Small makers of car bodies and tuning parts need bumpers, panels and moulds in ones and twos. Steel tooling is too dear for that, and desktop printers are too small. They need a large-format gantry 3D printer that melts plastic pellets and can lean its nozzle to follow a curved surface.

It stands in a dusty workshop, inside the buyer's safety fence, and runs day and night. The buyer lays a 50 mm bed plate on the machine's base. The control cabinet, compressor (6 bar), pellet loader and water chiller stand apart. Finished parts are lifted out at the front.

The maker builds special machines. It welds, turns, mills, saws, folds sheet, prints plastic and paints. Foundries, moulders, forges, extruders, gear cutters, heat treaters and component dealers are near.

| Target or limit | Value |
|---|---|
| Volume | 12 a year, to order |
| Print space over the bed plate, W x D x H | at least 1,750 x 1,200 x 850 mm |
| Nozzle lean, to any side, in all that space | at least 45° |
| Speed | 400 mm/s level, 100 mm/s up and down |
| Repeatability at the nozzle | ±0.5 mm |
| Plastic output | at least 1 kg/h |
| Tool load, with later tools | 30 kg |
| Load on the base, bed plate included | 300 kg |
| Front opening over the bed plate | at least 1,750 x 1,050 mm |
| Floor space, W x D | at most 3,400 x 2,800 mm |
| Height, at full lift | at most 4,000 mm |
| Mass | at most 2,200 kg |
| Voltage on parts that lean with the nozzle | at most 60 V DC (PELV, IEC 60204-1) |
| Cost to build, without the cabinet | 30,000 US dollars |

The designer's answer:

**What the numbers ask for**

At 45° a nozzle tip 120 mm from its tilt axis moves 120 x sin 45° = 85 mm sideways. The axes must therefore overrun the print space by that much on every side. I give them 1,950 x 1,400 x 1,000 mm.

I design for 1 m/s², which reaches 400 mm/s in 80 mm. My mass estimates are 345 kg for the bridge, 70 for the saddle and 115 for the vertical ram. The tool adds 30 kg.

**What moves, and what stands still**

A moving bed would need 1,200 mm of bed plus 1,200 mm of travel. That fits 2,800 mm only just, and every start would shake a tall part on 300 kg of load. A portal on floor rails keeps the part still, but drags its legs along and puts its rails in the dust. I choose high rails on fixed posts, so that only a bridge, a saddle and a ram move.

Lifting the whole bridge would save headroom, but loads the lift with 560 kg. The ram and tool weigh 145 kg. Fully raised, the ram's motor tops out at 3,560 mm.

**A frame from stock tube**

At 12 a year, castings would need large patterns. Sawn S235 hollow section with 8 mm walls serves the cost aim and keeps the mass down. The base grid and both side frames are one weldment on ten levelling feet. The two cross beams are bolted on, through sleeves that keep the hollow posts from being crushed.

- A 200 mm high grid runner bends about 0.1 mm between its ends under 3,000 N at its middle.
- With the bridge at one end, 215 kg of saddle, ram and tool push 215 N sideways. Two corner posts, taken as plain cantilevers of 1,425 mm, give 0.16 mm.
- The cross beams' undersides lie 1,245 mm above the grid, to let parts out.

Welding pulls the frame out of true. The rail seats therefore carry up to 4 mm of stock, and are milled after stress relief. Each rail and rack lies against a 3 mm shoulder.

**A bridge that resists twist**

The ram hangs 302 mm in front of the bridge's middle, so twist matters more than sag. Laser-cut 8 mm plates make a closed box, 160 x 445 mm, with seven ribs. Under 2,110 N at mid-span it sags 0.02 mm. The 640 N m of twist moves the lowered nozzle by about 0.09 mm. An open beam would lack this closed section.

The left end is dowelled to its truck. The right end has 13 mm holes for M10 screws, and finds its own place before it is tightened.

**One rack drive, used three times**

A 25 mm ball screw 2.5 m long whirls below 500 rpm (π²/L² x d/4 x 5,170 m/s = 51 rad/s). Even with a 25 mm lead, 400 mm/s needs 960 rpm. So both level axes use module 2 racks, with a 20-tooth pinion and a 10:1 planetary reducer.

The bridge has one drive on each side. A single motor with a cross shaft saves a servo, but can't square the bridge.

- Each bridge drive gives 3.18 N m x 10 x 0.95 / 0.020 m = 1,510 N. Its worst share is about 355 kg, or 355 N.
- The saddle's drive gives 1,130 N, and needs 215 N.
- At 400 mm/s the motors turn at 1,910 rpm.

The milled aluminium motor plates shift under 11 mm holes to set the backlash. The pinions are hobbed, case-hardened and ground in the bore. Printed ASA guards cover the mesh.

**A ram that must not fall**

Ram and tool weigh 1,420 N. Through the rack drive they would put 2.8 N m on the motor, more than its 2 N m brake holds. A 25 x 5 mm ball screw brings that to 1.13 N m, so the brake holds the load even without air. At 100 mm/s the screw turns at 1,200 rpm, and whirls only above 2,000.

Two air cylinders of 40 mm bore lift 2 x 1,056 mm² x 0.5 MPa = 1,056 N, which spares screw and motor.

The ram is a 160 mm square tube with a plate on its back for two 25 mm rails. At its lowest, 1,310 mm hang below the middle of the lower guide blocks. The tool's 30 N bends that by about 0.005 mm.

**Leaning the nozzle**

A swivel about the ram (C) and a tilt in a fork (A) reach every direction. For printing, the head leans one way only, which keeps the pellet chute steep, and C turns it round for the other.

- C: 10 kg at 0.15 m, brought to 180°/s in 0.2 s, takes 3.5 N m. The belt and 50:1 strain wave reducer give (0.64 x 2 x 0.95 − 0.85) x 50 = 18 N m.
- A: the largest share is the screw drive, 0.88 kg at 122 mm, or 1.1 N m. All parts make about 1.7 N m, before the pull of hose and leads, which must be measured. The actuator gives 5 N m.

Fork, cradle and the extruder's blocks are milled from 6061, as 12 sets a year pay for no mould.

**Melting pellets in a short space**

The screw is 20 mm across and turns at 67 rpm. It meters about 0.4 cm³ a turn, so 0.4 x 67 x 60 = 1.6 litres an hour, about 1.6 kg. A longer barrel would melt more, but lengthens and loads the tilting head.

Melt at 80 bar pushes back with 314 mm² x 8 MPa = 2,510 N, which a 51102 thrust bearing (C = 9.4 kN) takes for about 13,000 hours. Three 200 W bands run on 48 V, within the voltage limit. A water-cooled feed block keeps the inlet cold. Barrel and screw are hardened 42CrMo4.

**Leads through a turning joint**

Slip rings and a water union would cost money and seals. Instead, the leads and water tubes rise inside the hollow ram, turn over under its cap and hang free down to the swivel. Half a turn over about 1.5 m is 120° a metre, and the cables are rated for 180. The pellet hose has its own swivel. Three energy chains serve the slides, and the bridge drives' cables pass through the hollow bridge.

**Building and servicing it**

1. Weld, stress-relieve, mill, tap and paint the frame; bolt in the cross beams.
2. Fit the Y rails, racks and trucks, then lower the bridge.
3. Build ram and saddle on a bench, and hang them on the X blocks.
4. Bolt the head under the ram; fit chains, cables and pendant.

The nozzle unscrews from below, while a second spanner holds the barrel's flats. Rails, ball screw, motors, reducers, cylinders and heaters are catalogue parts.

**Check against the brief**

- Print space: met, 1,950 x 1,400 mm, and 955 mm above the bed plate, for 1,750 x 1,200 x 850 mm.
- Lean: to be tested. The head prints up to 60° and the axes have the overrun, but in the low rear corners of the travel the hose loop can brush a gusset unless C turns it away. Before release the loop must be shortened, or the gussets cut back.
- Speed: met; the motors need 1,910 rpm level and 1,200 rpm upward, of 3,000 rated.
- Repeatability: to be tested, once the play of all axes is summed at the nozzle.
- Output: to be tested; 1.6 kg/h is the most to expect. Whether 86 mm of heated barrel melts 1 kg/h must first be worked out. A 50 kg mould takes over 30 hours, the price of a short head.
- Tool load and base load: met, 30 kg centred at the ram's foot and 300 kg on the grid. The lift needs 1,565 N of 2,160 N, and a runner sees 7 MPa.
- Front opening: met, 1,938 mm between gusset and pendant, and 1,195 mm high (least 1,750 x 1,050).
- Floor space: met, 3,058 x 2,507 mm (most 3,400 x 2,800).
- Height: met, 3,560 mm of 4,000, at the top of the ram's motor.
- Mass: estimated at 1,860 kg; to be tested by weighing.
- Voltage: met, 48 V of 60 V DC.
- Volume: met; no piece needs a mould or pattern.
- Cost: not costed; the parts must be priced against the 30,000 dollars before release. Stock tube, one drive design for three places and no slip ring serve it.
- Dust, day and night: not shown. The head's splitter board needs a cover, and the lives of guides, racks and leads a sum.

From 30° of tilt the pellet hose leans on the fork's arm, so it will wear. A sleeve or guide must prevent that, and isn't in the model yet.

design.py (build123d, millimetres) builds the pieces and their assembly, and ends with product, the parts list, where each made piece names the folder of its shop programs. Its other words: bodies: what moves as one, the first standing still; joins: how the copies of a body hold; joints: a tree, each at 0 in the pose drawn; couples: gears, screws, belts and cables; cables: drawn only; order: each copy with the way it comes from, and how far; show: about six seconds of the product at work; carries: the load of its use; yearly: how many are made in a year; spec: the ratings, loads, sizes and flows of such a product; drives: what moves each axis; tools: tool points with their payload; unit: two parts of one bought reducer or screw. Part 1 of 5:

FILE: design.py
"""Large gantry pellet printer for car body parts: welded frame, bridge (Y), saddle (X), ram (Z), swivel head (C, A) and screw extruder (E)."""

import math
from contextlib import contextmanager

from build123d import *


RIGHT, BACK, UP = Vector(1, 0, 0), Vector(0, 1, 0), Vector(0, 0, 1)
LEFT, FRONT, DOWN = -RIGHT, -BACK, -UP
SIDES = (-1, 1)
CUT = Mode.SUBTRACT

# Metric screws
PITCH = {3: 0.5, 4: 0.7, 5: 0.8, 6: 1, 8: 1.25, 10: 1.5, 12: 1.75, 20: 2.5}
FINE_PITCH = {8: 1, 12: 1, 14: 1, 20: 1.5, 30: 2}
GLAND_PITCH = 1.5
TAP_DRILL = {3: 2.5, 4: 3.3, 5: 4.2, 6: 5, 8: 6.8, 10: 8.5, 12: 10.2, 20: 17.5}
CLEAR = {3: 3.4, 4: 4.5, 5: 5.5, 6: 6.6, 8: 9, 10: 11, 12: 14, 16: 17.5, 20: 22}
SINK = {4: 8, 6: 11, 8: 15, 10: 18}
CLINCH_NUT_HOLE, CLINCH_STANDOFF_HOLE = 5.4, 4.2  # self-clinching nut M4 and standoff M3
PLAY = 0.05
LEAD_IN = 0.5

# Frame: rectangular hollow sections as (width, height)
WALL, VENT_D, CAP_T = 8, 8, 5
FRAME_W, DEPTH, GRID_W = 2850, 2150, 1980
GRID_SIDE, GRID_BAR, SILL, POST, BEAM = (120, 200), (100, 200), (80, 200), (140, 80), (80, 180)
POST_L, RUNNER_X, OUTRIGGER_Y, GUSSET_Y = 1425, 290, 140, 115
GUSSET = [(0, 0), (350, 0), (350, 18), (200, 182), (20, 560), (0, 560)]
GUSSET_T, GUSSET_HOLE, GUSSET_HOLE_D, KNEE = 10, (155, 153), 55, 150
LAP_L, LAP_H, LAP_T, LAP_BOLTS = 185, 170, 10, 84
SLEEVE, SLEEVE_BEVEL = (35, 8.5), 2  # carries the bolts' preload across the hollow posts
FOOT_H, FOOT_PLATE, FOOT_PLATE_T, FOOT_Y = 50, 70, 20, 250  # levelling feet
LONG_L = DEPTH - 2 * CAP_T
SIDE_X = (FRAME_W - SILL[0]) / 2
INNER_X = FRAME_W / 2 - SILL[0]
GRID_INNER_X = GRID_W / 2 - GRID_SIDE[0]
POST_YS = (CAP_T + POST[0] / 2, DEPTH / 2, DEPTH - CAP_T - POST[0] / 2)
BED_Z = FOOT_H + GRID_SIDE[1]
POST_TOP_Z = BED_Z + POST_L
BEAM_TOP_Z = POST_TOP_Z + BEAM[1]

# Profile rails and flanged blocks, ISO 12090 sizes 30 and 25
RAIL = {30: dict(w=28, h=26, pitch=80, m=8, sink=12), 25: dict(w=23, h=22, pitch=60, m=6, sink=9)}
BLOCK = {30: dict(w=90, body=60, l=98, steel=70, top=42, gap=6, flange=16, m=10, holes=(52, 72)),
         25: dict(w=70, body=48, l=84, steel=58, top=36, gap=5.5, flange=14, m=8, holes=(45, 57))}

# Frame, bridge and ram are stress-relieved and then milled on a portal mill; each rail and rack lies against a shoulder
# Their seats are welded on in two lengths each, which keeps a program within 1300 of travel
SEAT_STOCK, SHOULDER = 4, 3

# Servo flanges 80 and 60, and the 90 frame planetary reducer
SERVO = {80: dict(pilot=70, circle=90, m=6, shaft=19, shaft_l=35), 60: dict(pilot=50, circle=70, m=5, shaft=14, shaft_l=30)}
SERVO_FLANGE_T, SERVO_SOCKET, SERVO_SOCKET_OUT = 8, 36, 12
Y_SERVO_L, X_SERVO_L, Z_SERVO_L, C_SERVO_L = 145, 125, 190, 75
REDUCER_W, REDUCER_L, REDUCER_PILOT, REDUCER_CIRCLE, REDUCER_SHAFT, REDUCER_RATIO = 90, 112, 80, 100, 20, 10

# Rack drive, the same for both sides of Y and for X
MODULE, PINION_TEETH, PRESSURE_ANGLE, BACKLASH = 2, 20, 20, 0.1
PINION_W, PINION_DROP, PINION_KEY, PINION_KEY_TO, END_WASHER_T = 26, 40, 6, 12.8, 3
GUARD_XS, GUARD_W, GUARD_H, GUARD_FLOOR, GUARD_LAND, PINION_ROOM, REDUCER_SEAT = (-36, 15.5), 54, 38, 2, 9, 48, 4
RACK_W, RACK_SINK, RACK_HOLE_TEETH, Y_RACK_TEETH, X_RACK_TEETH = 24, 7, 20, 280, 320
MOTOR_PLATE, MOTOR_PLATE_SCREWS, MESH_HOLE_D, DRIVE_WINDOW = (110, 170, 12), (70, 136), 11, 100
PINION_R, TOOTH = MODULE * PINION_TEETH / 2, MODULE * math.pi
RACK_HOLE, RACK_BACK = RACK_W / 2 + 1, RACK_W - MODULE

# Ends of travel: sensor, dog, buffer
SENSOR_L, SENSOR_GAP, SENSOR_OUT, SENSOR_ALONG, DOG_PAST = 90, 7, 53, 103, 8
BUFFER, Z_BUFFER, BUFFER_L, OVERTRAVEL = (30, 8), (20, 6), 20, 10  # diameter and stud
STOP, STOP_HOLE, STOP_BLOCK, STOP_SCREWS = (50, 70, 15), 54, (60, 25), 36
SENSOR_H = SHOULDER + SENSOR_GAP

# Y axis
Y_RANGE = (-5, 1395)  # leaves 120 between the ram and each cross beam, the ISO 13854 gap for an arm
Y_SEAT, Y_RAIL_L = (130, 16), 1876
Y_PINION_Y, Y_BLOCK_YS = 480, (425, 735)
PLATE_T = 19
TRUCK_IN, TRUCK_OUT, TRUCK_YS = 165, 50, (370, 796)
Y_SEAT_Z = BEAM_TOP_Z + Y_SEAT[1]
Y_PITCH_X = FRAME_W / 2 - Y_SEAT[0]
Y_PINION_X = Y_PITCH_X - PINION_R
Y_STOP_YS = [y + move + s * (OVERTRAVEL + BUFFER_L + STOP_BLOCK[1] / 2) for y, move, s in zip(TRUCK_YS, Y_RANGE, SIDES)]
Y_RAIL_Y, Y_STOP_OFF = sum(Y_STOP_YS) / 2, (Y_STOP_YS[1] - Y_STOP_YS[0]) / 2
TRUCK_Z = Y_SEAT_Z + BLOCK[30]["top"]

# Bridge
BRIDGE_L, BRIDGE_D, BRIDGE_H, BRIDGE_Y, BRIDGE_WALL = 2720, 160, 445, 620, 8
RIBS, RIB_PITCH, RIB_T, RIB_HOLE_D = 7, 340, 6, 80
CHEEK_T, CHEEK_NOSE, CHEEK_SHOULDER, CHEEK_LAND = 12, 220, 218, 8
CHEEK_SLOT, CHEEK_SLOT_ANGLE, CHEEK_SLOTS = (125, 36), 52, [(-142, 120), (-142, 215)]
BRIDGE_FOOT, FOOT_SCREW_PITCH, FOOT_HOLE_D, FOOT_DOWEL_PITCH = (55, 16), 104, 13, 208  # the right foot floats in its holes until it is tightened
BUSH_D, BUSH_BORE, BRIDGE_WAY = 40, 34, 199  # cable way through the bridge
TRUCK_TOP_Z = TRUCK_Z + PLATE_T
BRIDGE_Z = TRUCK_TOP_Z + SHOULDER
BRIDGE_TOP_Z = BRIDGE_Z + BRIDGE_H
WEB_H = BRIDGE_H - 2 * BRIDGE_WALL
BRIDGE_FOOT_L = CHEEK_NOSE + BRIDGE_D + CHEEK_LAND
BRIDGE_FOOT_X = BRIDGE_L / 2 + CHEEK_T + BRIDGE_FOOT[0] / 2
BRIDGE_FOOT_Y = BRIDGE_Y - CHEEK_NOSE + BRIDGE_FOOT_L / 2

# X axis and saddle; heights on the saddle count from its lower edge
SADDLE_X, X_REACH = 905, 975
X_RANGE = (-X_REACH - SADDLE_X, X_REACH - SADDLE_X)
X_SEAT, X_SEAT_L, X_RAIL_L, X_RACK_SEAT, X_RACK_SEAT_TEETH = (35, 10), 1240, 2500, (45, 10), 180
SADDLE_W, SADDLE_H, SADDLE_TOP_W, SADDLE_SHOULDER = 450, 660, 280, 540
X_BLOCK_X, X_RAIL_HS, Z_BLOCK_HS, X_STOP_H = 180, (52, 433), (55, 395), 350
SHELF_W, SHELF_D, SHELF_SCREW_XS = 260, 135, (-115, -85, 85, 115)
X_DATUM, Z_DATUM = (6, 20), (10, 60)  # dowels that the saddle's blocks lie against
SADDLE_Z = BRIDGE_Z - 20
SADDLE_BACK_Y = BRIDGE_Y - X_SEAT[1] - BLOCK[25]["top"]
SADDLE_Y = SADDLE_BACK_Y - PLATE_T
X_PINION_Y = BRIDGE_Y + 20
X_RACK_X = SADDLE_X - 144 * TOOTH
X_RACK_SEAT_XS = [X_RACK_X + s * X_RACK_SEAT_TEETH * TOOTH / 2 for s in SIDES]
X_SEAT_Z = BRIDGE_TOP_Z + X_RACK_SEAT[1]
SHELF_Z = X_SEAT_Z + BLOCK[30]["top"]
SHELF_FRONT = SADDLE_BACK_Y - X_PINION_Y

# Z axis and ram; heights on the ram count from its lower end
Z_RANGE = (-310, 690)
RAM_W, RAM_WALL, RAM_L, RAM_PLATE_W, RAM_PLATE_T, RAM_PLATE_JOINT, RAM_END_T = 160, 4, 1710, 236, 12, 866, 12
RAM_Z = BED_Z + 720
Z_RAIL_X, Z_RAIL_L, Z_RAIL_H, PAD = 100, 1480, 956, (60, 70, 29)
SCREW_D, SCREW_LEAD, SCREW_OFF, JOURNAL_D = 25, 5, 31, 20  # ball screw 25 x 5
NUT_D, NUT_FLANGE, NUT_FLATS, NUT_CIRCLE, NUT_FLANGE_T = 40, 62, 48, 51, 10  # DIN 69051 form B
NUT_HOUSING, NUT_H, NUT_SCREWS = (110, 60, 40), 250, (84, 20)
BEARING_BLOCK, BEARING_BLOCK_SCREWS, BEARING_CAP_CIRCLE, BEARING_CAP_T = (110, 60, 40), (64, 20), 52, 6
Z_BEARING, Z_BEARING_LIP, Z_BUFFER_X, SPACER_L, COUPLING = (20, 42, 12), 36, 44, 10, (40, 50)
Z_SENSOR = (-66, 180)
RAM_VENT_D, RAM_VENT_PITCH = 6.5, 180
RAM_BACK = RAM_W / 2 + RAM_PLATE_T
RAM_Y = SADDLE_Y - PAD[2] - BLOCK[25]["top"] - RAM_BACK
SCREW_Y = RAM_BACK + SCREW_OFF
NUT_BACK = PAD[2] + BLOCK[25]["top"] - SCREW_OFF
NUT_ON_RAM = SADDLE_Z + NUT_H - RAM_Z
TOP_BLOCK_H = NUT_ON_RAM + NUT_HOUSING[2] - Z_RANGE[0] + OVERTRAVEL + BUFFER_L
LOW_BLOCK_H = NUT_ON_RAM - Z_RANGE[1] - OVERTRAVEL - BUFFER_L
BEARING_PROUD = 0.5  # the upper pair stands out of its seat, so that the cap clamps the outer rings and clears the block
BEARING_FLOOR = BEARING_BLOCK[2] + BEARING_PROUD - 2 * Z_BEARING[2]
SCREW_FLOAT, JOURNAL_LS, JOURNAL_THREAD = 6, (35, 47), 17  # the lower bearing slides in its seat as the screw warms
SCREW_L = TOP_BLOCK_H - LOW_BLOCK_H + 2 * BEARING_FLOOR + SCREW_FLOAT
GROOVE_ROOM = 0.5  # each bearing block bears on its groove's outer flank, and stands clear of the inner one
BLOCK_GROOVES = [(LOW_BLOCK_H - BEARING_BLOCK[2], LOW_BLOCK_H + GROOVE_ROOM), (TOP_BLOCK_H - GROOVE_ROOM, TOP_BLOCK_H + BEARING_BLOCK[2])]
CABLES_IN_H, HOSE_IN_H, CABLES_OUT_H, SENSOR_IN, CAP_BUSH_Y = 520, 590, 50, (24, 50), 20  # cable ways of the ram

# Twist zone: the loom of the head's leads and water tubes rises inside the ram, turns over under its cap, and hangs free down to the swivel
LOOM_D, LOOM_BEND, LOOM_LEAN, LOOM_LEAN_WAY, HOSE_IN_R = 18, 35, 11, 225, 70  # it hangs in a bow, its slack for half a turn either way
HATCH, HATCH_Y, HATCH_R, HATCH_PLAY = (101, 32), -28, 4, 0.5
HANGER, HANGER_LEG, HANGER_SCREWS, HANGER_CLIP_DROP = (140, 36), 86, 122, 72
HANGER_Y = HATCH_Y + HATCH[1] / 2 - HATCH_R

# Balance cylinders
CYLINDER_X, CYLINDER_OFF, CYLINDER_BORE, CYLINDER_STROKE, CYLINDER_END, CYLINDER_NOSE, CYLINDER_PORT, ROD_D, PISTON_L = 180, 100, 40, 1050, 30, 30, (30, 22), 16, 20
BRACKET, BRACKET_H, BRACKET_WINDOW, BRACKET_SCREWS = (90, 128, 25), 505, (46, 58), 68
LUG, LUG_H = (140, 78, 20), 420
VALVE, VALVE_AT = (44, 30, 50), (-100, 565)
CYLINDER_L = CYLINDER_STROKE + PISTON_L + 2 * CYLINDER_END
ROD_L = SADDLE_Z + BRACKET_H + BRACKET[2] + CYLINDER_END + (CYLINDER_STROKE - sum(Z_RANGE)) / 2 - (RAM_Z + LUG_H + LUG[2])

# Swivel head
HEAD_PLATE_T, HEAD_NOSE, HEAD_TAIL, HEAD_SCREWS, HEAD_DOWELS, HEAD_WAY_D = 12, 184, 120, 124, 100, 50
COVER_H, COVER_D, COVER_DROP, COVER_EAR, COVER_LAP, COVER_SCREW_HS, SHEET = 128, 108, 47, 46, 28, (30, 112), 2
NECK_D, NECK_BORE, NECK_H, BELT_WINDOW = 150, 116, 40, (57, 22)
WAVE_D, WAVE_FLANGE_T, WAVE_CIRCLE, WAVE_OUT_D, WAVE_OUT_T, WAVE_OUT_CIRCLE, WAVE_SPIGOT = 142, 15, 132, 120, 20, 80, 60
WAVE_SHAFT, WAVE_BORE, WAVE_RATIO = 45, 36, 50
BELT_PITCH, BELT_W, BELT_SPAN, BELT_SETTING, PULLEY_TEETH, PULLEY_W, PULLEY_DROP, PULLEY_KEY = 5, 9, 149, 6, (20, 40), 15, 30, (5, 12)
FORK_W, FORK_TOP_W, FORK_GAP, FORK_D, FORK_H, FORK_CROWN, FORK_SHOULDER, FORK_ARCH_R, FORK_EDGE_R = 168, 126, 124, 100, 198, 28, 68, 33, 4
FORK_SEAT, FORK_WAY_D, FORK_SLOT, FORK_SLOT_R = 6, 54, (34, 20), 5.5  # the way out of the swivel, through the crown's back
GUARD_TUBE, GUARD_TUBE_L, GUARD_FLANGE_T = (35, 33), 91, 3  # turns with the fork, and keeps the leads off the reducer's fast input shaft
PELLET_PIPE, PELLET_PIPE_BEND, PELLET_PIPE_ZS, HOSE_LAP, HOSE_SWIVEL = (16, 1), 32, (180, 355), 20, (26, 50)
SPOUT_Y, SPOUT_L, SPOUT_ANGLE = 86, 38, 20  # the pellet pipe's end dips into the hose's loop
HOSE_LOOP_R, HOSE_LOOP_LEGS, HOSE_LOOP_TIP = 90, (200, 180), (25, 300, -40)  # slack for bends of 3.5 diameters over the whole tilt
OUTLET, OUTLET_TAB, OUTLET_NOTCH, OUTLET_SCREW_XS, OUTLET_SCREW_DROP = (104, 66), (33, 18), (26, 36), (-44, -27, 27, 44), 11
C_SENSOR, OUTLET_CLIP, BUNDLE_D = (43, 106), (-24, 101), 20
TILT_D, TILT_FLANGE, TILT_FLANGE_T, TILT_CIRCLE, TILT_SEAT, TILT_OUT_D, TILT_OUT_CIRCLE, TILT_PILOT = 60, 78, 5, 69, 12, 46, 36, 12
TILT_BEARING, TILT_RELIEF, TRUNNION_FLANGE_T, ARM_COVER_D, ARM_COVER_CIRCLE = (25, 47, 12), (52, 8), 8, 96, 87
CRADLE_W, CRADLE_FRONT, CRADLE_WALL, CRADLE_ZS, CRADLE_SCREWS = 76, 48, 10, (-30, 24), (66, 52)
CRADLE_POCKET, DRIVER_WAY = (-30, 11), 9  # front and corner radius of the room for the barrel
TILT_RANGE, TILT_OVERRUN, STOP_PIN, STOP_PIN_R = (-90, 90), 5, (8, 30), 38
FORK_END_R = FORK_D / 2 + 0.5
BELT_L = BELT_PITCH * round(2 * BELT_SPAN / BELT_PITCH + sum(PULLEY_TEETH) / 2 + BELT_PITCH / BELT_SPAN * ((PULLEY_TEETH[1] - PULLEY_TEETH[0]) / (2 * math.pi)) ** 2)
OUTLET_Z = PELLET_PIPE_ZS[0] + PELLET_PIPE[0] / 2 + SHEET
SPOUT_WAY = BACK.rotate(Axis.X, -SPOUT_ANGLE)
SPOUT_END = Vector(0, SPOUT_Y, PELLET_PIPE_ZS[0]) + SPOUT_WAY * SPOUT_L
FORK_TOP_Z = RAM_Z - HEAD_PLATE_T - NECK_H - WAVE_FLANGE_T - WAVE_OUT_T
TILT_Z = FORK_TOP_Z - FORK_H
TRUNNION_L = (FORK_W - CRADLE_W) / 2 - TILT_RELIEF[1] - 1

# Extruder; heights count from the tilt axis
FEED_H, BARREL_FLANGE, THRUST_H, DRIVE_D, DRIVE_L, DRIVE_PILOT, DRIVE_PILOT_H, TIE_SCREWS = 46, (44, 4), 18, 70, 60, 40, 2, 41
BARREL_D, BARREL_END, NOZZLE_TIP, NOZZLE_TIP_D, NOZZLE_AF, NOZZLE_BORE = 32, -84, -120, 5, 30, 3
NOZZLE_THREAD, NOZZLE_THREAD_L, NOZZLE_RELIEF, NOZZLE_LAND, MELT_D, MELT_CONE, BREAKER = (24, 1.5), 12, (3, 1.2), 5, 6, 5, (22, 4)
HEAT_BREAK, HEAT_BREAK_D, BARREL_FLATS_L, BARREL_KEY = (13, 23), 23, 9, (5, 25, 52)
WATER_WAY, WATER_Z, WATER_THREAD, WATER_THREAD_L = 30, 48, 8, 8  # a U of drilled ways round the feed throat
AUGER_D, AUGER_END, AUGER_TOP, AUGER_SHANK, AUGER_KEY, KEYSEAT = 20, -62, 120, 14, (5, 20, 106), 3
AUGER_LEAD, AUGER_LAND, AUGER_FLANK_R = 14, 2, 6
AUGER_DEPTHS = [(-71, 1.5), (-36, 1.5), (13, 4.4), (48, 4.4), (55, -0.2)]  # heights and depths that bound the metering, melting and feed zones and the run-out
THRUST_BEARING, COLLAR, SHANK_WAY, CLAMP_GAP, DRIVE_SOCKET = (15, 28, 9), (26, 3), 18, 0.2, (120, 24)
THRUST_WASHER_T, THRUST_RELIEF_D = 3, 32  # only the 51102's housing washer is seated; its shaft washer and cage turn in a wider bore
INLET, INLET_R, CHUTE, CHUTE_R, CHUTE_Z, CHUTE_ANGLE, CHUTE_L = (20, 32), 6, (28, 22), 5.5, 26, 50, 114
CHAMBER_WALL, CHAMBER_ZS, CHAMBER_FOOT, CHAMBER_SCREWS, HOSE_AT = 8, (25, 135), 10, [(-7, 32), (11, 32)], (59, 115)
LID_SCREWS, LID_VENTS, LID_VENT, ELBOW, ELBOW_ANGLE = [(42, 131), (73, 131), (49, 59)], (62, 119), (14, 2), (27, 35), -60
HEATER, HEATER_ZS, LEVEL_AT, LEVEL_SCREWS, LEVEL_WINDOW = (44, 28), (-2, -31, -60), (63, 100), 42, 14
FAN_BRACKET_ZS, FAN_ANGLE, BEAD_FAN_AT, WING_L, WING_CLIP, WING_CLIP_ANGLE = (-30, 17), 60, (17, 27), 92, (121, -2), -30
SPLITTER, SPLITTER_Z, SPLITTER_SCREWS = (76, 44, 1.6), -6, (CRADLE_SCREWS[0], 36)
SOCKETS = {"48 V": (-29, 1), "screw drive": (-16, 1), "tilt": (-4, 1), "heaters": (15, 1), "earth": (32, 1), "io": (-16, -11), "level": (3, -11), "fan 1": (14, -11), "fan 2": (24, -11),
           "probe 1": (-7, 15), "probe 2": (-15, 15), "probe 3": (-23, 15), "zone 1": (4, 14), "zone 2": (13, 14), "zone 3": (22, 14)}  # on the splitter board
FEED_TOP = CRADLE_ZS[1] + FEED_H
BARREL_TOP = FEED_TOP + BARREL_FLANGE[1]
DRIVE_Z = BARREL_TOP + THRUST_H
THRUST_Z = BARREL_TOP + 0.5 + COLLAR[1]
THRUST_SEAT_Z = THRUST_Z + THRUST_BEARING[2] - THRUST_WASHER_T
BREAKER_Z = BARREL_END + NOZZLE_THREAD_L
AUGER_R = AUGER_D / 2 - PLAY
INLET_Z = CHUTE_Z + INLET[1] / 2
WATER_WAY_L = CRADLE_W / 2 + WATER_WAY + 2
NOZZLE_FLATS = (BARREL_END - 7.5, BARREL_END - 0.5)

# Energy chains: inner width, bend radius, and the lengths of the moving and of the lying run
CHAIN_H, CHAIN_SIDE, CHAIN_LINK, CHAIN_TONGUE, CHAIN_SCREWS = 35, 6, 46, 30, 44
Y_CHAIN, X_CHAIN, Z_CHAIN = (125, 75, 250, 800), (103, 100, 260, 1200), (65, 75, 170, 470)
TRAY_L, TRAY_H, TRAY_SCREWS, TRAY_SCREW_IN, TRAY_BRACKET = 900, 22, 700, 38, (150, 60, 10)
Y_CHAIN_X, Y_CHAIN_Y, Y_TRAY_Y, X_CHAIN_X, X_CHAIN_Y = -1505, 650, 1135, 70, 776
CHAIN_ARM, GUIDE_L, GUIDE_H, GUIDE_SCREW_HS = (50, 270, 10), 620, -300, (130, 280)
Z_CHAIN_Z = RAM_Z + LUG_H + (LUG[2] + CHAIN_TONGUE) / 2
Y_ANCHOR, X_ANCHOR, Z_ANCHOR = [end + way * (lying - moving - CHAIN_TONGUE / 2) for end, way, (_, _, moving, lying) in
                                ((Y_CHAIN_Y, 1, Y_CHAIN), (SADDLE_X + X_CHAIN_X, -1, X_CHAIN), (Z_CHAIN_Z, 1, Z_CHAIN))]

# Cables and hoses: diameters, as they lie side by side in the Y chain; the water tubes lie under and over a thin lead
LEADS = {"y left": 10, "y left sensor": 4, "y right sensor": 4, "y right": 10, "x": 10, "x sensor": 4, "z sensor": 4,
         "z": 9, "c": 8, "bus": 6, "48 V": 8, "heaters": 8, "air": 6, "pellets": 20}
LAYERS, THIN_LEAD = {"water in": -7, "water out": 7}, 6
CONNECTOR_AT, CONNECTOR_SHELF, CONNECTOR_SCREWS, TERMINAL_BOX_H = (-1095, BED_Z + 1305), (230, 180, 8), (70, 148), 96
GLAND, GLAND_XS = {12: (15, 22, 6), 16: (19, 25, 10), 25: (30, 34, 14)}, (-76, -48, -20, 8)  # across flats, height and largest cable
FIXED_GLANDS = {"pendant": (60, 20, 25), "left stop": (45, -62, 12), "earth": (75, -62, 12), "right stop": (75, -25, 12)}
SUPPLY_PLATE, SUPPLY_Z, SUPPLY_HOSE, SUPPLY_TUBES = (100, 80, 8), BED_Z + 220, (30, 15), {"air": (44, -20), "water in": (78, -20), "water out": (78, 15)}
STOP_STATION, STOP_STATION_AT, STOP_STATION_SCREWS = (100, 40, 28), (440, -34), 86  # on a corner post's outer face, from its middle
FRAME_EARTH, DRIVE_EARTH, RAM_EARTH, HEAD_EARTH, EARTH_LUG = (895, 78), 105, (-55, 40), (30, 62), (18, 5, 0.8)  # earth screws M4

# Pendant; places on its face count from its middle
PENDANT, PENDANT_AT = (270, 350, 88), (1090, -170, BED_Z + 1100)
BEZEL, BEZEL_SCREWS, CASE_WINDOW = (218, 318, 3), (204, 302), (186, 284)
DISPLAY, DISPLAY_H, KEYPAD, KEYPAD_H, PANEL_RIM = (148, 90), 92, (188, 180), -49, 14
BUTTON_HS, BUTTON_D, STOP_BUTTON_D, PIPE_BACK = (45, -36), 16, 22, 42
USB_X, USB_D, USB_L = -83, 12, 18
PIPE, PIPE_L, PIPE_FLANGE, PIPE_CIRCLE, PENDANT_LEAD = (25, 2.5), 96, (66, 8), 50, 14
SMALL_BUSH_D = PIPE[0] - 2 * PIPE[1]
YOKE, YOKE_SCREWS = (50, 15), 30  # leads a push on the case into the pipe
CLIP_PITCH, CLIP_EAR = 600, 9
ARM, ARM_WALL, ARM_H, ARM_X, ARM_TIP = (40, 30), 3, 45, 1300, 30
BOARD, BOARD_SCREWS, BOARD_HOLE_D, STANDOFF_L = (96, 44, 1.6), (88, 36), 3.2, 10
PLUGS = {"bus": (28, 0), "stop": (37, 0), "io": (-28, 0), "display": (-36, 7), "keypad": (-36, -7)}


# ---------------------------------------------------------------- patterns and features

def facing(point, way):
    """The place at a point whose z axis looks that way."""
    return Plane(origin=point, z_dir=way).location


def at(point, x=RIGHT, z=UP):
    return Plane(origin=point, x_dir=x, z_dir=z).location


def row(pitch, count):
    return [(k - (count - 1) / 2) * pitch for k in range(count)]


def corners(a, b):
    return [(u, v) for u in row(a, 2) for v in row(b, 2)]


def ring(d, count, start=0):
    angles = [math.radians(start + 360 * k / count) for k in range(count)]
    return [(d / 2 * math.cos(a), d / 2 * math.sin(a)) for a in angles]


def on_z(points, z):
    return [(x, y, z) for x, y in points]


def on_y(points, y):
    return [(x, y, z) for x, z in points]


def on_x(points, x):
    return [(x, y, z) for y, z in points]


def block(x0, x1, y0, y1, z0, z1, mode=Mode.ADD):
    with Locations(((x0 + x1) / 2, (y0 + y1) / 2, (z0 + z1) / 2)):
        Box(abs(x1 - x0), abs(y1 - y0), abs(z1 - z0), mode=mode)


def slab(w, d, z0, z1, mode=Mode.ADD):
    block(-w / 2, w / 2, -d / 2, d / 2, z0, z1, mode)


def disc(d, z0, z1, mode=Mode.ADD):
    with Locations((0, 0, (z0 + z1) / 2)):
        Cylinder(d / 2, abs(z1 - z0), mode=mode)


def bosses(points, way, d, height):
    with Locations(*[facing(p, way) for p in points]):
        Cylinder(d / 2, height, align=(Align.CENTER, Align.CENTER, Align.MIN))


def holes(points, way, d, depth):
    """Holes whose mouths lie at the points and look that way."""
    with Locations(*[facing(p, way) for p in points]):
        Cylinder(d / 2, depth, align=(Align.CENTER, Align.CENTER, Align.MAX), mode=CUT)


def tapped(points, way, m, depth):
    """Blind threads, drilled three pitches deeper."""
    holes(points, way, m, depth)
    holes(points, way, TAP_DRILL[m], depth + 3 * PITCH[m])


def counterbored(points, way, m, through, sink):
    holes(points, way, CLEAR[m], through)
    holes(points, way, SINK[m], sink)


def seat(point, way, d, depth):
    """A bored seat with its lead-in."""
    holes([point], way, d, depth)
    with Locations(facing(point, way)):
        Cone(d / 2, d / 2 + LEAD_IN, LEAD_IN, align=(Align.CENTER, Align.CENTER, Align.MAX), mode=CUT)


def turned(profile, mode=Mode.ADD):
    """A profile of (radius, height) revolved about z."""
    with BuildSketch(Plane.XZ) as section:
        Polygon(*profile, align=None)
    revolve(section.sketch, Axis.Z, mode=mode)


def keyseat(r, z, size, angle=0):
    """A DIN 6885 seat for a key of that width and length, in a shaft along z."""
    with BuildSketch(Plane.YZ.rotated((0, 0, angle)).offset(r - KEYSEAT)) as section:
        with Locations((0, z)):
            SlotOverall(size[1], size[0], rotation=90)
    extrude(section.sketch, size[0], mode=CUT)


def keyway(r, w, z0, z1, angle=0):
    """The hub's groove for such a key."""
    with BuildSketch(Plane.XY.rotated((0, 0, angle)).offset(z0)) as section:
        Rectangle(keyway_reach(r, w), w, align=(Align.MIN, Align.CENTER))
    extrude(section.sketch, z1 - z0, mode=CUT)


def keyway_reach(r, w):
    return r - KEYSEAT + w + 0.3


def hexagon(across_flats, z0, z1, mode=Mode.ADD):
    with BuildSketch(Plane.XY.offset(z0)) as section:
        RegularPolygon(across_flats / 2, 6, major_radius=False)
    extrude(section.sketch, z1 - z0, mode=mode)


def flange(edge, outward, length, leg, angle=90):
    """A bend of inner radius SHEET that starts at the middle of an edge of the floor, and its leg."""
    with BuildSketch(Plane(origin=edge, x_dir=outward, z_dir=outward.cross(UP))) as section:
        with BuildLine():
            outer = CenterArc((0, 2 * SHEET), 2 * SHEET, -90, angle)
            inner = CenterArc((0, 2 * SHEET), SHEET, -90, angle)
            straight = (outer % 1) * (leg - 2 * SHEET)
            Polyline(outer @ 1, outer @ 1 + straight, inner @ 1 + straight, inner @ 1)
            Line(outer @ 0, inner @ 0)
        make_face()
    extrude(section.sketch, length / 2, both=True)


def pan(w, d, legs):
    """A sheet floor of outer size w x d, with legs folded up at its (right, left, back, front) edges."""
    x1, x0, y1, y0 = [sign * (size / 2 - 2 * SHEET * bool(leg)) for sign, size, leg in zip((1, -1, 1, -1), (w, w, d, d), legs)]
    block(x0, x1, y0, y1, 0, SHEET)
    x, y = (x0 + x1) / 2, (y0 + y1) / 2
    for edge, outward, length, leg in zip(((x1, y), (x0, y), (x, y1), (x, y0)), (RIGHT, LEFT, BACK, FRONT), (y1 - y0, y1 - y0, x1 - x0, x1 - x0), legs):
        if leg:
            flange(edge, outward, length, leg)


def hollow_section(size, wall, length):
    """A rectangular tube along x."""
    with BuildSketch(Plane.YZ) as section:
        RectangleRounded(*size, 2 * wall)
        RectangleRounded(size[0] - 2 * wall, size[1] - 2 * wall, wall, mode=CUT)
    extrude(section.sketch, length / 2, both=True)


def rail_holes(size, length):
    return row(RAIL[size]["pitch"], length // RAIL[size]["pitch"] + 1)


def rack_holes(teeth):
    return row(RACK_HOLE_TEETH * TOOTH, teeth // RACK_HOLE_TEETH)


def servo_holes(frame):
    return ring(SERVO[frame]["circle"], 4, 45)


def dogs(sensor, travel):
    return sensor + travel[0] - DOG_PAST, sensor + travel[1] + DOG_PAST


def tray_width(chain):
    return chain[0] + 2 * CHAIN_SIDE + 4 * SHEET + 2


def panel_screws(size, height=0):
    return [(x, y + height) for x, y in corners(size[0] - PANEL_RIM, size[1] - PANEL_RIM)]


def slot(name, leads):
    """How far from a chain's middle a lead lies."""
    if name in LAYERS:
        name = "air" if "air" in leads else "bus"
    widths = [LEADS[lead] + 0.8 for lead in leads]
    k = list(leads).index(name)
    return sum(widths[:k]) + (widths[k] - sum(widths)) / 2


def clip_eye(d):
    """The middle of a P-clip's loop, from its screw."""
    return Vector(0, -d / 2 - CLIP_EAR, d / 2 + SHEET)


# Hole patterns that two pieces share
TRUCK_BLOCK_HOLES = [(u, y + v - Y_PINION_Y) for y in Y_BLOCK_YS for v, u in corners(*BLOCK[30]["holes"])]
TRUCK_DOWELS = [(SIDE_X - BRIDGE_FOOT_X, BRIDGE_FOOT_Y - Y_PINION_Y + v) for v in row(FOOT_DOWEL_PITCH, 2)]
TRUCK_SENSOR, SHELF_SENSOR = (Y_PINION_X + SENSOR_OUT - SIDE_X, SENSOR_ALONG), (-SENSOR_ALONG, SENSOR_OUT)
GUARD_HOLES = [(GUARD_XS[0] + 8, v) for v in row(GUARD_W - 16, 2)]
X_BLOCK_HOLES = [(s * X_BLOCK_X + u, h + v) for s in SIDES for h in X_RAIL_HS for u, v in corners(*BLOCK[25]["holes"])]
Z_BLOCK_HOLES = [(s * Z_RAIL_X + u, h + v) for s in SIDES for h in Z_BLOCK_HS for v, u in corners(*BLOCK[25]["holes"])]
X_DATUM_HOLES = [(s * X_BLOCK_X, X_RAIL_HS[0] + (BLOCK[25]["w"] + X_DATUM[0]) / 2) for s in SIDES]
Z_DATUM_HOLES = [(-Z_RAIL_X - (BLOCK[25]["w"] + Z_DATUM[0]) / 2, h) for h in Z_BLOCK_HS]
NUT_HOUSING_HOLES = [(u, NUT_H + NUT_HOUSING[2] / 2 + v) for u, v in corners(*NUT_SCREWS)]
NUT_HOLES = [p for p in ring(NUT_CIRCLE, 8) if abs(p[0]) > 1]
SHELF_HOLES = [(x, SHELF_Z + PLATE_T / 2 - SADDLE_Z) for x in SHELF_SCREW_XS]
BRACKET_HOLES = [(s * CYLINDER_X + u, BRACKET_H + BRACKET[2] / 2) for s in SIDES for u in row(BRACKET_SCREWS, 2)]
VALVE_HOLES = [(VALVE_AT[0] + u, VALVE_AT[1]) for u in row(VALVE[0] - 10, 2)]
CHAIN_ARM_XS = [X_CHAIN_X + CHAIN_TONGUE / 2 + u for u in row(CHAIN_ARM[0] - 20, 2)]
BEARING_BLOCK_HOLES = [(u, BEARING_BLOCK[2] / 2 + v) for u, v in corners(*BEARING_BLOCK_SCREWS)]
Z_DOGS = [(Z_SENSOR[0], h) for h in dogs(SADDLE_Z + Z_SENSOR[1] - RAM_Z, (-Z_RANGE[1], -Z_RANGE[0]))]
COVER_HOLES = [(COVER_LAP - 10 - RAM_W / 2, h) for h in COVER_SCREW_HS]
HANGER_HOLES = [(u, HATCH_Y) for u in row(HANGER_SCREWS, 2)]
LOOM_CLIP_XS = [s * (LOOM_BEND + clip_eye(LOOM_D).Y) for s in SIDES]
HEAD_BOARD_AT = (BOARD[1] / 2 + 2 - RAM_W / 2, BOARD[0] / 2 + 2 - HEAD_NOSE)
HEAD_BOARD_HOLES = [(HEAD_BOARD_AT[0] + u, HEAD_BOARD_AT[1] + v) for v, u in corners(*BOARD_SCREWS)]
FORK_HOLES = [(x, y) for x, y in ring(WAVE_OUT_CIRCLE, 10, 90)[1:] if abs(x) < abs(y)]
STOP_PIN_HOLES = [ring(2 * STOP_PIN_R, 1, 180 + end + s * (TILT_OVERRUN + math.degrees(STOP_PIN[0] / STOP_PIN_R)))[0] for s, end in zip(SIDES, TILT_RANGE)]
SPLITTER_HOLES = [(u, SPLITTER_Z + v) for u, v in corners(*SPLITTER_SCREWS)]
LEVEL_HOLES = [(LEVEL_AT[0] + u, LEVEL_AT[1]) for u in row(LEVEL_SCREWS, 2)]
WATER_PORTS, WATER_PLUG = [(s * WATER_WAY, CRADLE_W / 2, WATER_Z) for s in SIDES], (CRADLE_W / 2, -WATER_WAY, WATER_Z)
GLANDS = {**{name: (GLAND_XS[k % 4], -slot(name, LEADS), 12 if d <= THIN_LEAD else 16) for k, (name, d) in enumerate(LEADS.items()) if name not in ("air", "pellets")}, **FIXED_GLANDS}
STOP_STATION_HOLES = [(STOP_STATION_AT[0] + u, STOP_STATION_AT[1]) for u in row(STOP_STATION_SCREWS, 2)]
FAN_LEG = Pos(0, 0, 2 * SHEET) * Rot(FAN_ANGLE, 0, 0) * Pos(0, 0, -SHEET)
BEAD_FANS = [FAN_LEG * Pos(s * BEAD_FAN_AT[0], BEAD_FAN_AT[1]) for s in SIDES]
BEAD_FAN_HOLES = corners(24, 24)[::3]
CLIP_HOLES = [(u, -clip_eye(PENDANT_LEAD).Y) for u in row(CLIP_PITCH, 3)]
YOKE_HOLES = [(PENDANT[1] / 2 - SHEET - YOKE[1] / 2, PIPE_BACK + v) for v in row(YOKE_SCREWS, 2)]
LID_HOLES = [(v, 10) for v in row(PENDANT[1] - 80, 2)]


# ---------------------------------------------------------------- frame

def frame_tube(size, length, foot_xs=()):
    with BuildPart() as part:
        hollow_section(size, WALL, length)
        holes([(length / 4, 0, -size[1] / 2)], DOWN, VENT_D, WALL)  # weld vent
        if foot_xs:
            holes([(x, 0, -size[1] / 2) for x in foot_xs], DOWN, CLEAR[20], WALL)
    return part.part


def make_grid_side():
    return frame_tube(GRID_SIDE, LONG_L, row(DEPTH - 2 * FOOT_Y, 2))


def make_grid_end():
    return frame_tube(GRID_BAR, 2 * GRID_INNER_X)


def make_grid_runner():
    return frame_tube(GRID_BAR, DEPTH - 2 * CAP_T - 2 * GRID_BAR[0])


def make_outer_rung():
    return frame_tube(GRID_BAR, GRID_INNER_X - RUNNER_X - GRID_BAR[0] / 2)


def make_middle_rung():
    return frame_tube(GRID_BAR, 2 * RUNNER_X - GRID_BAR[0])


def make_outrigger():
    return frame_tube(GRID_BAR, INNER_X - GRID_W / 2)


def make_sill():
    return frame_tube(SILL, LONG_L, row(DEPTH / 2 - FOOT_Y, 3))


def beam_tube(length, clip_side):
    with BuildPart() as part:
        add(frame_tube(BEAM, length))
        holes(on_y(CLIP_HOLES, clip_side.Y * BEAM[0] / 2), clip_side, 5, WALL)
    return part.part


def make_side_beam():
    return beam_tube(LONG_L, FRONT)


def make_cross_beam():
    return beam_tube(2 * INNER_X - 2, BACK)


def make_middle_post():
    return frame_tube(POST, POST_L)


def make_corner_post():
    with BuildPart() as part:
        add(make_middle_post())
        holes([((POST_L - BEAM[1]) / 2 + u, POST[0] / 2, 0) for u in row(LAP_BOLTS, 2)], BACK, SLEEVE[0], POST[0])
        holes(on_z(STOP_STATION_HOLES, -POST[1] / 2), DOWN, 4, WALL)
    return part.part


def make_post_sleeve():
    with BuildPart() as part:
        disc(SLEEVE[0], 0, POST[0])
        chamfer(part.edges().filter_by(GeomType.CIRCLE), SLEEVE_BEVEL)  # the welds lie in these, and are dressed flush
        disc(SLEEVE[0] - 2 * SLEEVE[1], 0, POST[0], CUT)
    return part.part


def tube_cap(size):
    with BuildPart() as part:
        with BuildSketch():
            RectangleRounded(size[0] - WALL, size[1] - WALL, 1.5 * WALL)
        extrude(amount=CAP_T)
    return part.part


def make_grid_cap():
    return tube_cap(GRID_SIDE)


def make_sill_cap():
    return tube_cap(SILL)


def make_beam_cap():
    return tube_cap(BEAM)


def make_gusset():
    with BuildPart() as part:
        with BuildSketch():
            Polygon(*GUSSET, align=None)
            with Locations(GUSSET_HOLE):
                Circle(GUSSET_HOLE_D / 2, mode=CUT)
        extrude(amount=GUSSET_T / 2, both=True)
    return part.part


def make_small_gusset():
    with BuildPart() as part:
        with BuildSketch():
            Polygon((0, 0), (KNEE, 0), (KNEE, 15), (15, KNEE), (0, KNEE), align=None)
        extrude(amount=GUSSET_T / 2, both=True)
    return part.part


def make_lap_plate():
    with BuildPart() as part:
        with BuildSketch() as outline:
            with Locations((LAP_L / 2 - POST[1] / 2, 0)):
                Rectangle(LAP_L, LAP_H)
            fillet(outline.vertices().group_by(Axis.X)[-1], 80)
            fillet(outline.vertices().group_by(Axis.X)[0], 6)
        extrude(amount=LAP_T)
        holes([(0, v, LAP_T) for v in row(LAP_BOLTS, 2)], UP, CLEAR[16], LAP_T)
    return part.part


def make_foot_plate():
    with BuildPart() as part:
        with BuildSketch():
            RectangleRounded(FOOT_PLATE, FOOT_PLATE, 6)
        extrude(amount=FOOT_PLATE_T)
        disc(20, 0, FOOT_PLATE_T, CUT)
    return part.part


def make_y_seat():
    """Runs along x from the rail's middle, with the rack toward +y; rail and rack lie against the land between them."""
    (w, t), pitch_line = Y_SEAT, SIDE_X - Y_PITCH_X
    with BuildPart() as part:
        block(0, Y_STOP_OFF + STOP_BLOCK[1] / 2, -BEAM[0] / 2, w - BEAM[0] / 2, 0, t)
        block(0, Y_RAIL_L / 2, RAIL[30]["w"] / 2, pitch_line - RACK_BACK, t, t + SHOULDER)
        holes([(u, 0, t) for u in rail_holes(30, Y_RAIL_L) if u > 0], UP, 8, t)
        holes([(u, pitch_line - RACK_HOLE, t) for u in rack_holes(Y_RACK_TEETH) if u > 0], UP, 6, t)
        holes([(dogs(Y_PINION_Y + SENSOR_ALONG, Y_RANGE)[1] - Y_RAIL_Y, -TRUCK_SENSOR[0], t + SHOULDER)], UP, 8, t + SHOULDER)
        holes([(Y_STOP_OFF, v, t) for v in row(STOP_SCREWS, 2)], UP, 8, t)
    return part.part


def make_mirrored_y_seat():
    """Also has a thread for the frame's earth screw."""
    with BuildPart() as part:
        mirror(make_y_seat(), Plane.XZ)
        holes([(FRAME_EARTH[0], -FRAME_EARTH[1], Y_SEAT[1])], UP, 4, Y_SEAT[1])
    return part.part


def make_stop_block():
    with BuildPart() as part:
        slab(*STOP_BLOCK, 0, STOP[1])
        holes([(u, 0, STOP[1]) for u in row(STOP_SCREWS, 2)], UP, CLEAR[8], STOP[1])
        holes([(0, STOP_BLOCK[1] / 2, STOP_HOLE)], BACK, BUFFER[1], STOP_BLOCK[1])
    return part.part


def make_stop_plate():
    with BuildPart() as part:
        with BuildSketch() as outline:
            Rectangle(*STOP[:2], align=(Align.CENTER, Align.MIN))
            chamfer(outline.vertices().group_by(Axis.Y)[-1], 10)
        extrude(amount=STOP[2] / 2, both=True)
        holes([(0, STOP_HOLE, STOP[2] / 2)], UP, BUFFER[1], STOP[2])
    return part.part


def make_tray_bracket():
    length, w, t = TRAY_BRACKET
    with BuildPart() as part:
        block(-length, 0, -w / 2, w / 2, -t, 0)
        holes([(Y_CHAIN_X + tray_width(Y_CHAIN) / 2 - TRAY_SCREW_IN + FRAME_W / 2, 0, 0)], UP, 5, t)
    return part.part


def tray(chain, anchor):
    with BuildPart() as part:
        pan(TRAY_L - 1, tray_width(chain), (0, 0, TRAY_H, TRAY_H))
        holes([(u, TRAY_SCREW_IN - tray_width(chain) / 2, SHEET) for u in row(TRAY_SCREWS, 2)], UP, CLEAR[5], SHEET)
        holes([(anchor, v, SHEET) for v in row(CHAIN_SCREWS, 2)], UP, CLEAR[5], SHEET)
    return part.part


def make_y_tray():
    return tray(Y_CHAIN, Y_ANCHOR - Y_TRAY_Y - TRAY_L / 2)


def make_x_tray():
    return tray(X_CHAIN, X_ANCHOR)


def terminal_box_plate():
    w, d, t = CONNECTOR_SHELF
    with BuildPart() as part:
        slab(w, d, 0, t)
        fillet(part.edges().filter_by(Axis.Z).group_by(Axis.Y)[-1], SHEET + 0.5)
        for s in SIDES:
            tapped([(s * w / 2, 0, t / 2)], RIGHT * s, 4, 8)
    return part.part


def make_connector_shelf():
    """The terminal box's floor; the cabinet's cable plugs in from below."""
    t = CONNECTOR_SHELF[2]
    with BuildPart() as part:
        add(terminal_box_plate())
        with BuildSketch():
            RectangleRounded(120, 82, 5)  # panel cut-out of a size 48 B connector
        extrude(amount=t, mode=CUT)
        holes([(v, u, t) for u, v in corners(*CONNECTOR_SCREWS)], UP, 6, t)
    return part.part


def make_gland_plate():
    """The terminal box's roof."""
    t = CONNECTOR_SHELF[2]
    with BuildPart() as part:
        add(terminal_box_plate())
        for x, y, m in GLANDS.values():
            holes([(x, y, t)], UP, m, t)
    return part.part


def make_terminal_cover():
    """Lies on its back: y up, z toward the beam."""
    w, d, t = CONNECTOR_SHELF
    with BuildPart() as part:
        pan(w + 2 * SHEET, TERMINAL_BOX_H, (d + 1, d + 1, 0, 0))
        holes([(w, v, SHEET + d / 2) for v in row(TERMINAL_BOX_H - t, 2)], RIGHT, CLEAR[4], 2 * w)
    return part.part


def make_supply_plate():
    w, d, t = SUPPLY_PLATE
    with BuildPart() as part:
        with BuildSketch() as outline:
            Rectangle(w, d, align=(Align.MAX, Align.CENTER))
            fillet(outline.vertices().group_by(Axis.X)[0], 10)
        extrude(amount=t)
        holes([(-SUPPLY_HOSE[0], SUPPLY_HOSE[1], t)], UP, 20, t)
        holes([(-x, y, t) for x, y in SUPPLY_TUBES.values()], UP, 14, t)
    return part.part


# ---------------------------------------------------------------- rack drives, trucks and bridge

def make_motor_plate():
    w, d, t = MOTOR_PLATE
    with BuildPart() as part:
        with BuildSketch():
            RectangleRounded(w, d, 8)
        extrude(amount=-t)
        seat((0, 0, 0), UP, REDUCER_PILOT, REDUCER_SEAT)
        holes([(0, 0, 0)], UP, PINION_ROOM, t)
        holes(on_z(GUARD_HOLES, 0), UP, 4, t)
        holes(on_z(ring(REDUCER_CIRCLE, 4, 45), 0), UP, CLEAR[6], t)
        holes(on_z(corners(*MOTOR_PLATE_SCREWS), 0), UP, 8, t)
    return part.part

def make_pinion():
    base, root, tip = PINION_R * math.cos(math.radians(PRESSURE_ANGLE)), PINION_R - 1.25 * MODULE, PINION_R + MODULE

    def involute(r):
        angle = math.acos(min(base / r, 1))
        return math.tan(angle) - angle

    def flank(r, tooth, side):
        angle = 2 * math.pi * tooth / PINION_TEETH + side * ((TOOTH / 2 - BACKLASH) / (2 * PINION_R) + involute(PINION_R) - involute(r))
        return r * math.cos(angle), r * math.sin(angle)

    with BuildPart() as part:
        with BuildSketch():
            with BuildLine():
                for k in range(PINION_TEETH):
                    for side in SIDES:
                        Line(flank(root, k, side), flank(base, k, side))
                        Spline(*[flank(base + (tip - base) * f, k, side) for f in (0, 0.1, 0.35, 0.65, 1)])
                    RadiusArc(flank(tip, k, -1), flank(tip, k, 1), -tip)
                    RadiusArc(flank(root, k, 1), flank(root, k + 1, -1), -root)
            make_face()
        extrude(amount=PINION_W)
        seat((0, 0, PINION_W), UP, REDUCER_SHAFT, PINION_W)
        block(0, PINION_KEY_TO, -PINION_KEY / 2, PINION_KEY / 2, 0, PINION_W, CUT)  # DIN 6885 keyway
    return part.part


def make_end_washer():
    """Clamps a pinion, or the trunnion's bearing, against its shoulder."""
    with BuildPart() as part:
        disc(REDUCER_SHAFT + 10, 0, END_WASHER_T)
        disc(CLEAR[6], 0, END_WASHER_T, CUT)
    return part.part


def make_pinion_guard():
    """A cup that is open only toward the rack, and keeps fingers out of the mesh."""
    with BuildPart() as part:
        block(*GUARD_XS, -GUARD_W / 2, GUARD_W / 2, -GUARD_H, 0)
        chamfer(part.edges().filter_by(Axis.Z).group_by(Axis.X)[0], 4)
        with BuildSketch():
            with Locations((PINION_ROOM / 2, 0)):
                SlotCenterToCenter(PINION_ROOM, PINION_ROOM)
        extrude(amount=GUARD_FLOOR - GUARD_H, mode=CUT)
        counterbored(on_z(GUARD_HOLES, -GUARD_H), DOWN, 4, GUARD_H, GUARD_H - GUARD_LAND)
        with BuildSketch(Plane.XY.offset(-GUARD_H)):
            with Locations(*GUARD_HOLES):
                Rectangle(SINK[4] / 2 - PLAY, SINK[4] / 2 - PLAY, rotation=-45, align=Align.MIN)  # teardrops, as these holes are printed lying
        extrude(amount=GUARD_H - GUARD_LAND, mode=CUT)
    return part.part


def make_right_truck():
    """Its origin lies over the rail, beside the pinion."""
    pinion, foot_x, foot_y = Y_PINION_X - SIDE_X, BRIDGE_FOOT_X - SIDE_X, BRIDGE_FOOT_Y - Y_PINION_Y
    with BuildPart() as part:
        with BuildSketch() as outline:
            with Locations((-TRUCK_IN, TRUCK_YS[0] - Y_PINION_Y)):
                Rectangle(TRUCK_IN + TRUCK_OUT, TRUCK_YS[1] - TRUCK_YS[0], align=Align.MIN)
            with Locations((pinion - DRIVE_WINDOW / 2, 0)):
                Rectangle(2 * DRIVE_WINDOW, DRIVE_WINDOW, mode=CUT)
            fillet(outline.vertices(), 8)
        extrude(amount=PLATE_T)
        counterbored(on_z(TRUCK_BLOCK_HOLES, PLATE_T), UP, 10, PLATE_T, 11)
        holes([(pinion + u, v, PLATE_T) for u, v in corners(*MOTOR_PLATE_SCREWS)], UP, MESH_HOLE_D, PLATE_T)
        holes([(foot_x, foot_y + v, PLATE_T) for v in row(FOOT_SCREW_PITCH, 4)], UP, 10, PLATE_T)
        holes(on_z([TRUCK_SENSOR], PLATE_T), UP, 12, PLATE_T)
        tapped([(pinion, DRIVE_EARTH, PLATE_T)], UP, 4, 9)
    return part.part


def make_left_truck():
    """The mirror of the right one, with the bridge's dowels and an ear for the Y chain."""
    x, y = Y_CHAIN_X + SIDE_X, Y_CHAIN_Y - CHAIN_TONGUE / 2 - Y_PINION_Y
    with BuildPart() as part:
        mirror(make_right_truck(), Plane.YZ)
        block(x - CHAIN_SCREWS, -TRUCK_OUT, y - 20, y + 20, 0, PLATE_T)
        holes([(x + u, y, PLATE_T) for u in row(CHAIN_SCREWS, 2)], UP, CLEAR[5], PLATE_T)
        holes(on_z(TRUCK_DOWELS, PLATE_T), UP, 8, PLATE_T)
    return part.part


def make_rear_web():
    with BuildPart() as part:
        slab(BRIDGE_L, WEB_H, 0, BRIDGE_WALL)
    return part.part


def make_front_web():
    with BuildPart() as part:
        add(make_rear_web())
        holes([(s * Y_PINION_X, BRIDGE_WAY - BRIDGE_H / 2, BRIDGE_WALL) for s in SIDES], UP, BUSH_D, BRIDGE_WALL)
    return part.part


def make_bridge_bottom():
    """Laps half of each web, which leaves a bevel for the corner weld."""
    with BuildPart() as part:
        slab(BRIDGE_L, BRIDGE_D - BRIDGE_WALL, 0, BRIDGE_WALL)
    return part.part


def make_bridge_top():
    y = X_CHAIN_Y - tray_width(X_CHAIN) / 2 + TRAY_SCREW_IN - BRIDGE_Y - BRIDGE_D / 2
    with BuildPart() as part:
        add(make_bridge_bottom())
        holes([(x + u, y, BRIDGE_WALL) for x in row(TRAY_L, 3) for u in row(TRAY_SCREWS, 2)], UP, 5, BRIDGE_WALL)
        holes([(X_ANCHOR, X_CHAIN_Y - CHAIN_SCREWS / 2 - BRIDGE_Y - BRIDGE_D / 2, BRIDGE_WALL)], UP, 5, BRIDGE_WALL)
    return part.part


def make_bridge_rib():
    with BuildPart() as part:
        with BuildSketch() as outline:
            Rectangle(BRIDGE_D - 2 * BRIDGE_WALL, WEB_H)
            chamfer(outline.vertices(), 15)
            with Locations(*[(0, v) for v in row(WEB_H / 3, 3)]):
                Circle(RIB_HOLE_D / 2, mode=CUT)
        extrude(amount=RIB_T / 2, both=True)
    return part.part


def make_bridge_cheek():
    back = BRIDGE_D + CHEEK_LAND
    with BuildPart() as part:
        with BuildSketch():
            Polygon((-CHEEK_NOSE, 0), (back, 0), (back, BRIDGE_H), (-CHEEK_LAND, BRIDGE_H), (-CHEEK_NOSE, CHEEK_SHOULDER), align=None)
            with Locations(*CHEEK_SLOTS):
                SlotOverall(*CHEEK_SLOT, rotation=CHEEK_SLOT_ANGLE, mode=CUT)
            with Locations((BRIDGE_D / 2, BRIDGE_WAY)):
                Circle(BUSH_D / 2, mode=CUT)
        extrude(amount=CHEEK_T / 2, both=True)
    return part.part


def make_bridge_foot():
    w, t = BRIDGE_FOOT
    with BuildPart() as part:
        slab(BRIDGE_FOOT_L, w, 0, t)
        holes([(u, 0, t) for u in row(FOOT_SCREW_PITCH, 4)], UP, FOOT_HOLE_D, t)
        holes([(u, 0, t) for u in row(FOOT_DOWEL_PITCH, 2)], UP, 8, t)
    return part.part


def make_x_seat():
    """The rail rests on the shoulder along its lower edge."""
    w, t = X_SEAT
    with BuildPart() as part:
        slab(X_SEAT_L, w, 0, t)
        block(-X_SEAT_L / 2, X_SEAT_L / 2, -w / 2, -RAIL[25]["w"] / 2, t, t + SHOULDER)
        holes([(u, 0, t) for u in rail_holes(25, X_SEAT_L)], UP, 6, t)
    return part.part


def make_rack_seat():
    """Its front edge, y = 0, lies under the rack's pitch line, and its shoulder behind the rack. It has threads for the left and for the right dog."""
    (w, t), end = X_RACK_SEAT, X_RACK_SEAT_TEETH * TOOTH / 2
    with BuildPart() as part:
        block(-end, end, 0, w, 0, t)
        block(-end, end, RACK_BACK, w, t, t + SHOULDER)
        holes([(u, RACK_HOLE, t) for u in rack_holes(X_RACK_SEAT_TEETH)], UP, 6, t)
        holes([(x - middle, SENSOR_OUT - PINION_R, t + SHOULDER) for x, middle in zip(dogs(SADDLE_X - SENSOR_ALONG, X_RANGE), X_RACK_SEAT_XS)], UP, 8, t + SHOULDER)
    return part.part


# ---------------------------------------------------------------- saddle

def make_saddle_plate():
    """Lies on its back: x across, y up, the front at z = PLATE_T."""
    w, top = SADDLE_W / 2, SADDLE_TOP_W / 2
    half = [(w, 0), (w, SADDLE_SHOULDER), (top, SADDLE_SHOULDER), (top, SADDLE_H)]
    with BuildPart() as part:
        with BuildSketch() as outline:
            Polygon(*half, *[(-x, y) for x, y in reversed(half)], align=None)
            fillet(outline.vertices(), 10)
        extrude(amount=PLATE_T)
        counterbored(on_z(X_BLOCK_HOLES + SHELF_HOLES, PLATE_T), UP, 8, PLATE_T, 9)
        counterbored(on_z(Z_BLOCK_HOLES + NUT_HOUSING_HOLES, 0), DOWN, 8, PLATE_T, 9)
        holes(on_z(BRACKET_HOLES, 0), DOWN, CLEAR[10], PLATE_T)
        holes(on_z([Z_SENSOR], 0), DOWN, 12, PLATE_T)
        holes(on_z(X_DATUM_HOLES, 0), DOWN, X_DATUM[0], PLATE_T)
        holes(on_z(Z_DATUM_HOLES, 0), DOWN, Z_DATUM[0], PLATE_T)
        tapped(on_z(VALVE_HOLES, 0), DOWN, 4, 8)
        tapped([(CYLINDER_X, h, PLATE_T) for h in GUIDE_SCREW_HS], UP, 5, 10)
        tapped([(x, SADDLE_H, PLATE_T / 2) for x in CHAIN_ARM_XS], BACK, 6, 14)
    return part.part


def make_drive_shelf():
    """Its origin lies on the pinion's axis."""
    with BuildPart() as part:
        with BuildSketch() as outline:
            with Locations((0, SHELF_FRONT + SHELF_D / 2)):
                Rectangle(SHELF_W, SHELF_D)
            with Locations((0, -DRIVE_WINDOW / 2)):
                Rectangle(DRIVE_WINDOW, 2 * DRIVE_WINDOW, mode=CUT)
            fillet(outline.vertices().filter_by(lambda v: v.Y > 0), 11)
        extrude(amount=PLATE_T)
        holes([(v, u, PLATE_T) for u, v in corners(*MOTOR_PLATE_SCREWS)], UP, MESH_HOLE_D, PLATE_T)
        holes(on_z([SHELF_SENSOR], PLATE_T), UP, 12, PLATE_T)
        tapped([(-DRIVE_EARTH, 0, PLATE_T)], UP, 4, 9)
        tapped([(x, SHELF_FRONT, PLATE_T / 2) for x in SHELF_SCREW_XS], FRONT, 8, 18)
    return part.part


def make_block_pad():
    with BuildPart() as part:
        slab(*PAD[:2], 0, PAD[2])
        holes(on_z(corners(*BLOCK[25]["holes"]), PAD[2]), UP, CLEAR[8], PAD[2])
    return part.part


def make_nut_housing():
    w, d, h = NUT_HOUSING
    with BuildPart() as part:
        block(-w / 2, w / 2, NUT_BACK - d, NUT_BACK, 0, h)
        seat((0, 0, h), UP, NUT_D, h)
        tapped(on_z(NUT_HOLES, h), UP, 6, 12)
        tapped([(u, NUT_BACK, v - NUT_H) for u, v in NUT_HOUSING_HOLES], BACK, 8, 18)
    return part.part


def make_cylinder_bracket():
    """Stands on two legs, between which the Z cables go down."""
    w, d, t = BRACKET
    with BuildPart() as part:
        with BuildSketch() as outline:
            Rectangle(w, d, align=(Align.CENTER, Align.MAX))
            fillet(outline.vertices().group_by(Axis.Y)[0], 30)
            RectangleRounded(BRACKET_WINDOW[0], 2 * BRACKET_WINDOW[1], 11, mode=CUT)
        extrude(amount=t)
        holes([(0, -CYLINDER_OFF, t)], UP, CYLINDER_NOSE, t)
        tapped([(u, 0, t / 2) for u in row(BRACKET_SCREWS, 2)], BACK, 10, 24)
    return part.part


def make_chain_arm():
    w, length, t = CHAIN_ARM
    with BuildPart() as part:
        with BuildSketch():
            RectangleRounded(w, length, 6, align=(Align.CENTER, Align.MIN))
        extrude(amount=t)
        holes([(x - X_CHAIN_X - CHAIN_TONGUE / 2, PLATE_T / 2, t) for x in CHAIN_ARM_XS], UP, CLEAR[6], t)
        holes([(0, X_CHAIN_Y - SADDLE_Y + v, t) for v in row(CHAIN_SCREWS, 2)], UP, 5, t)
    return part.part
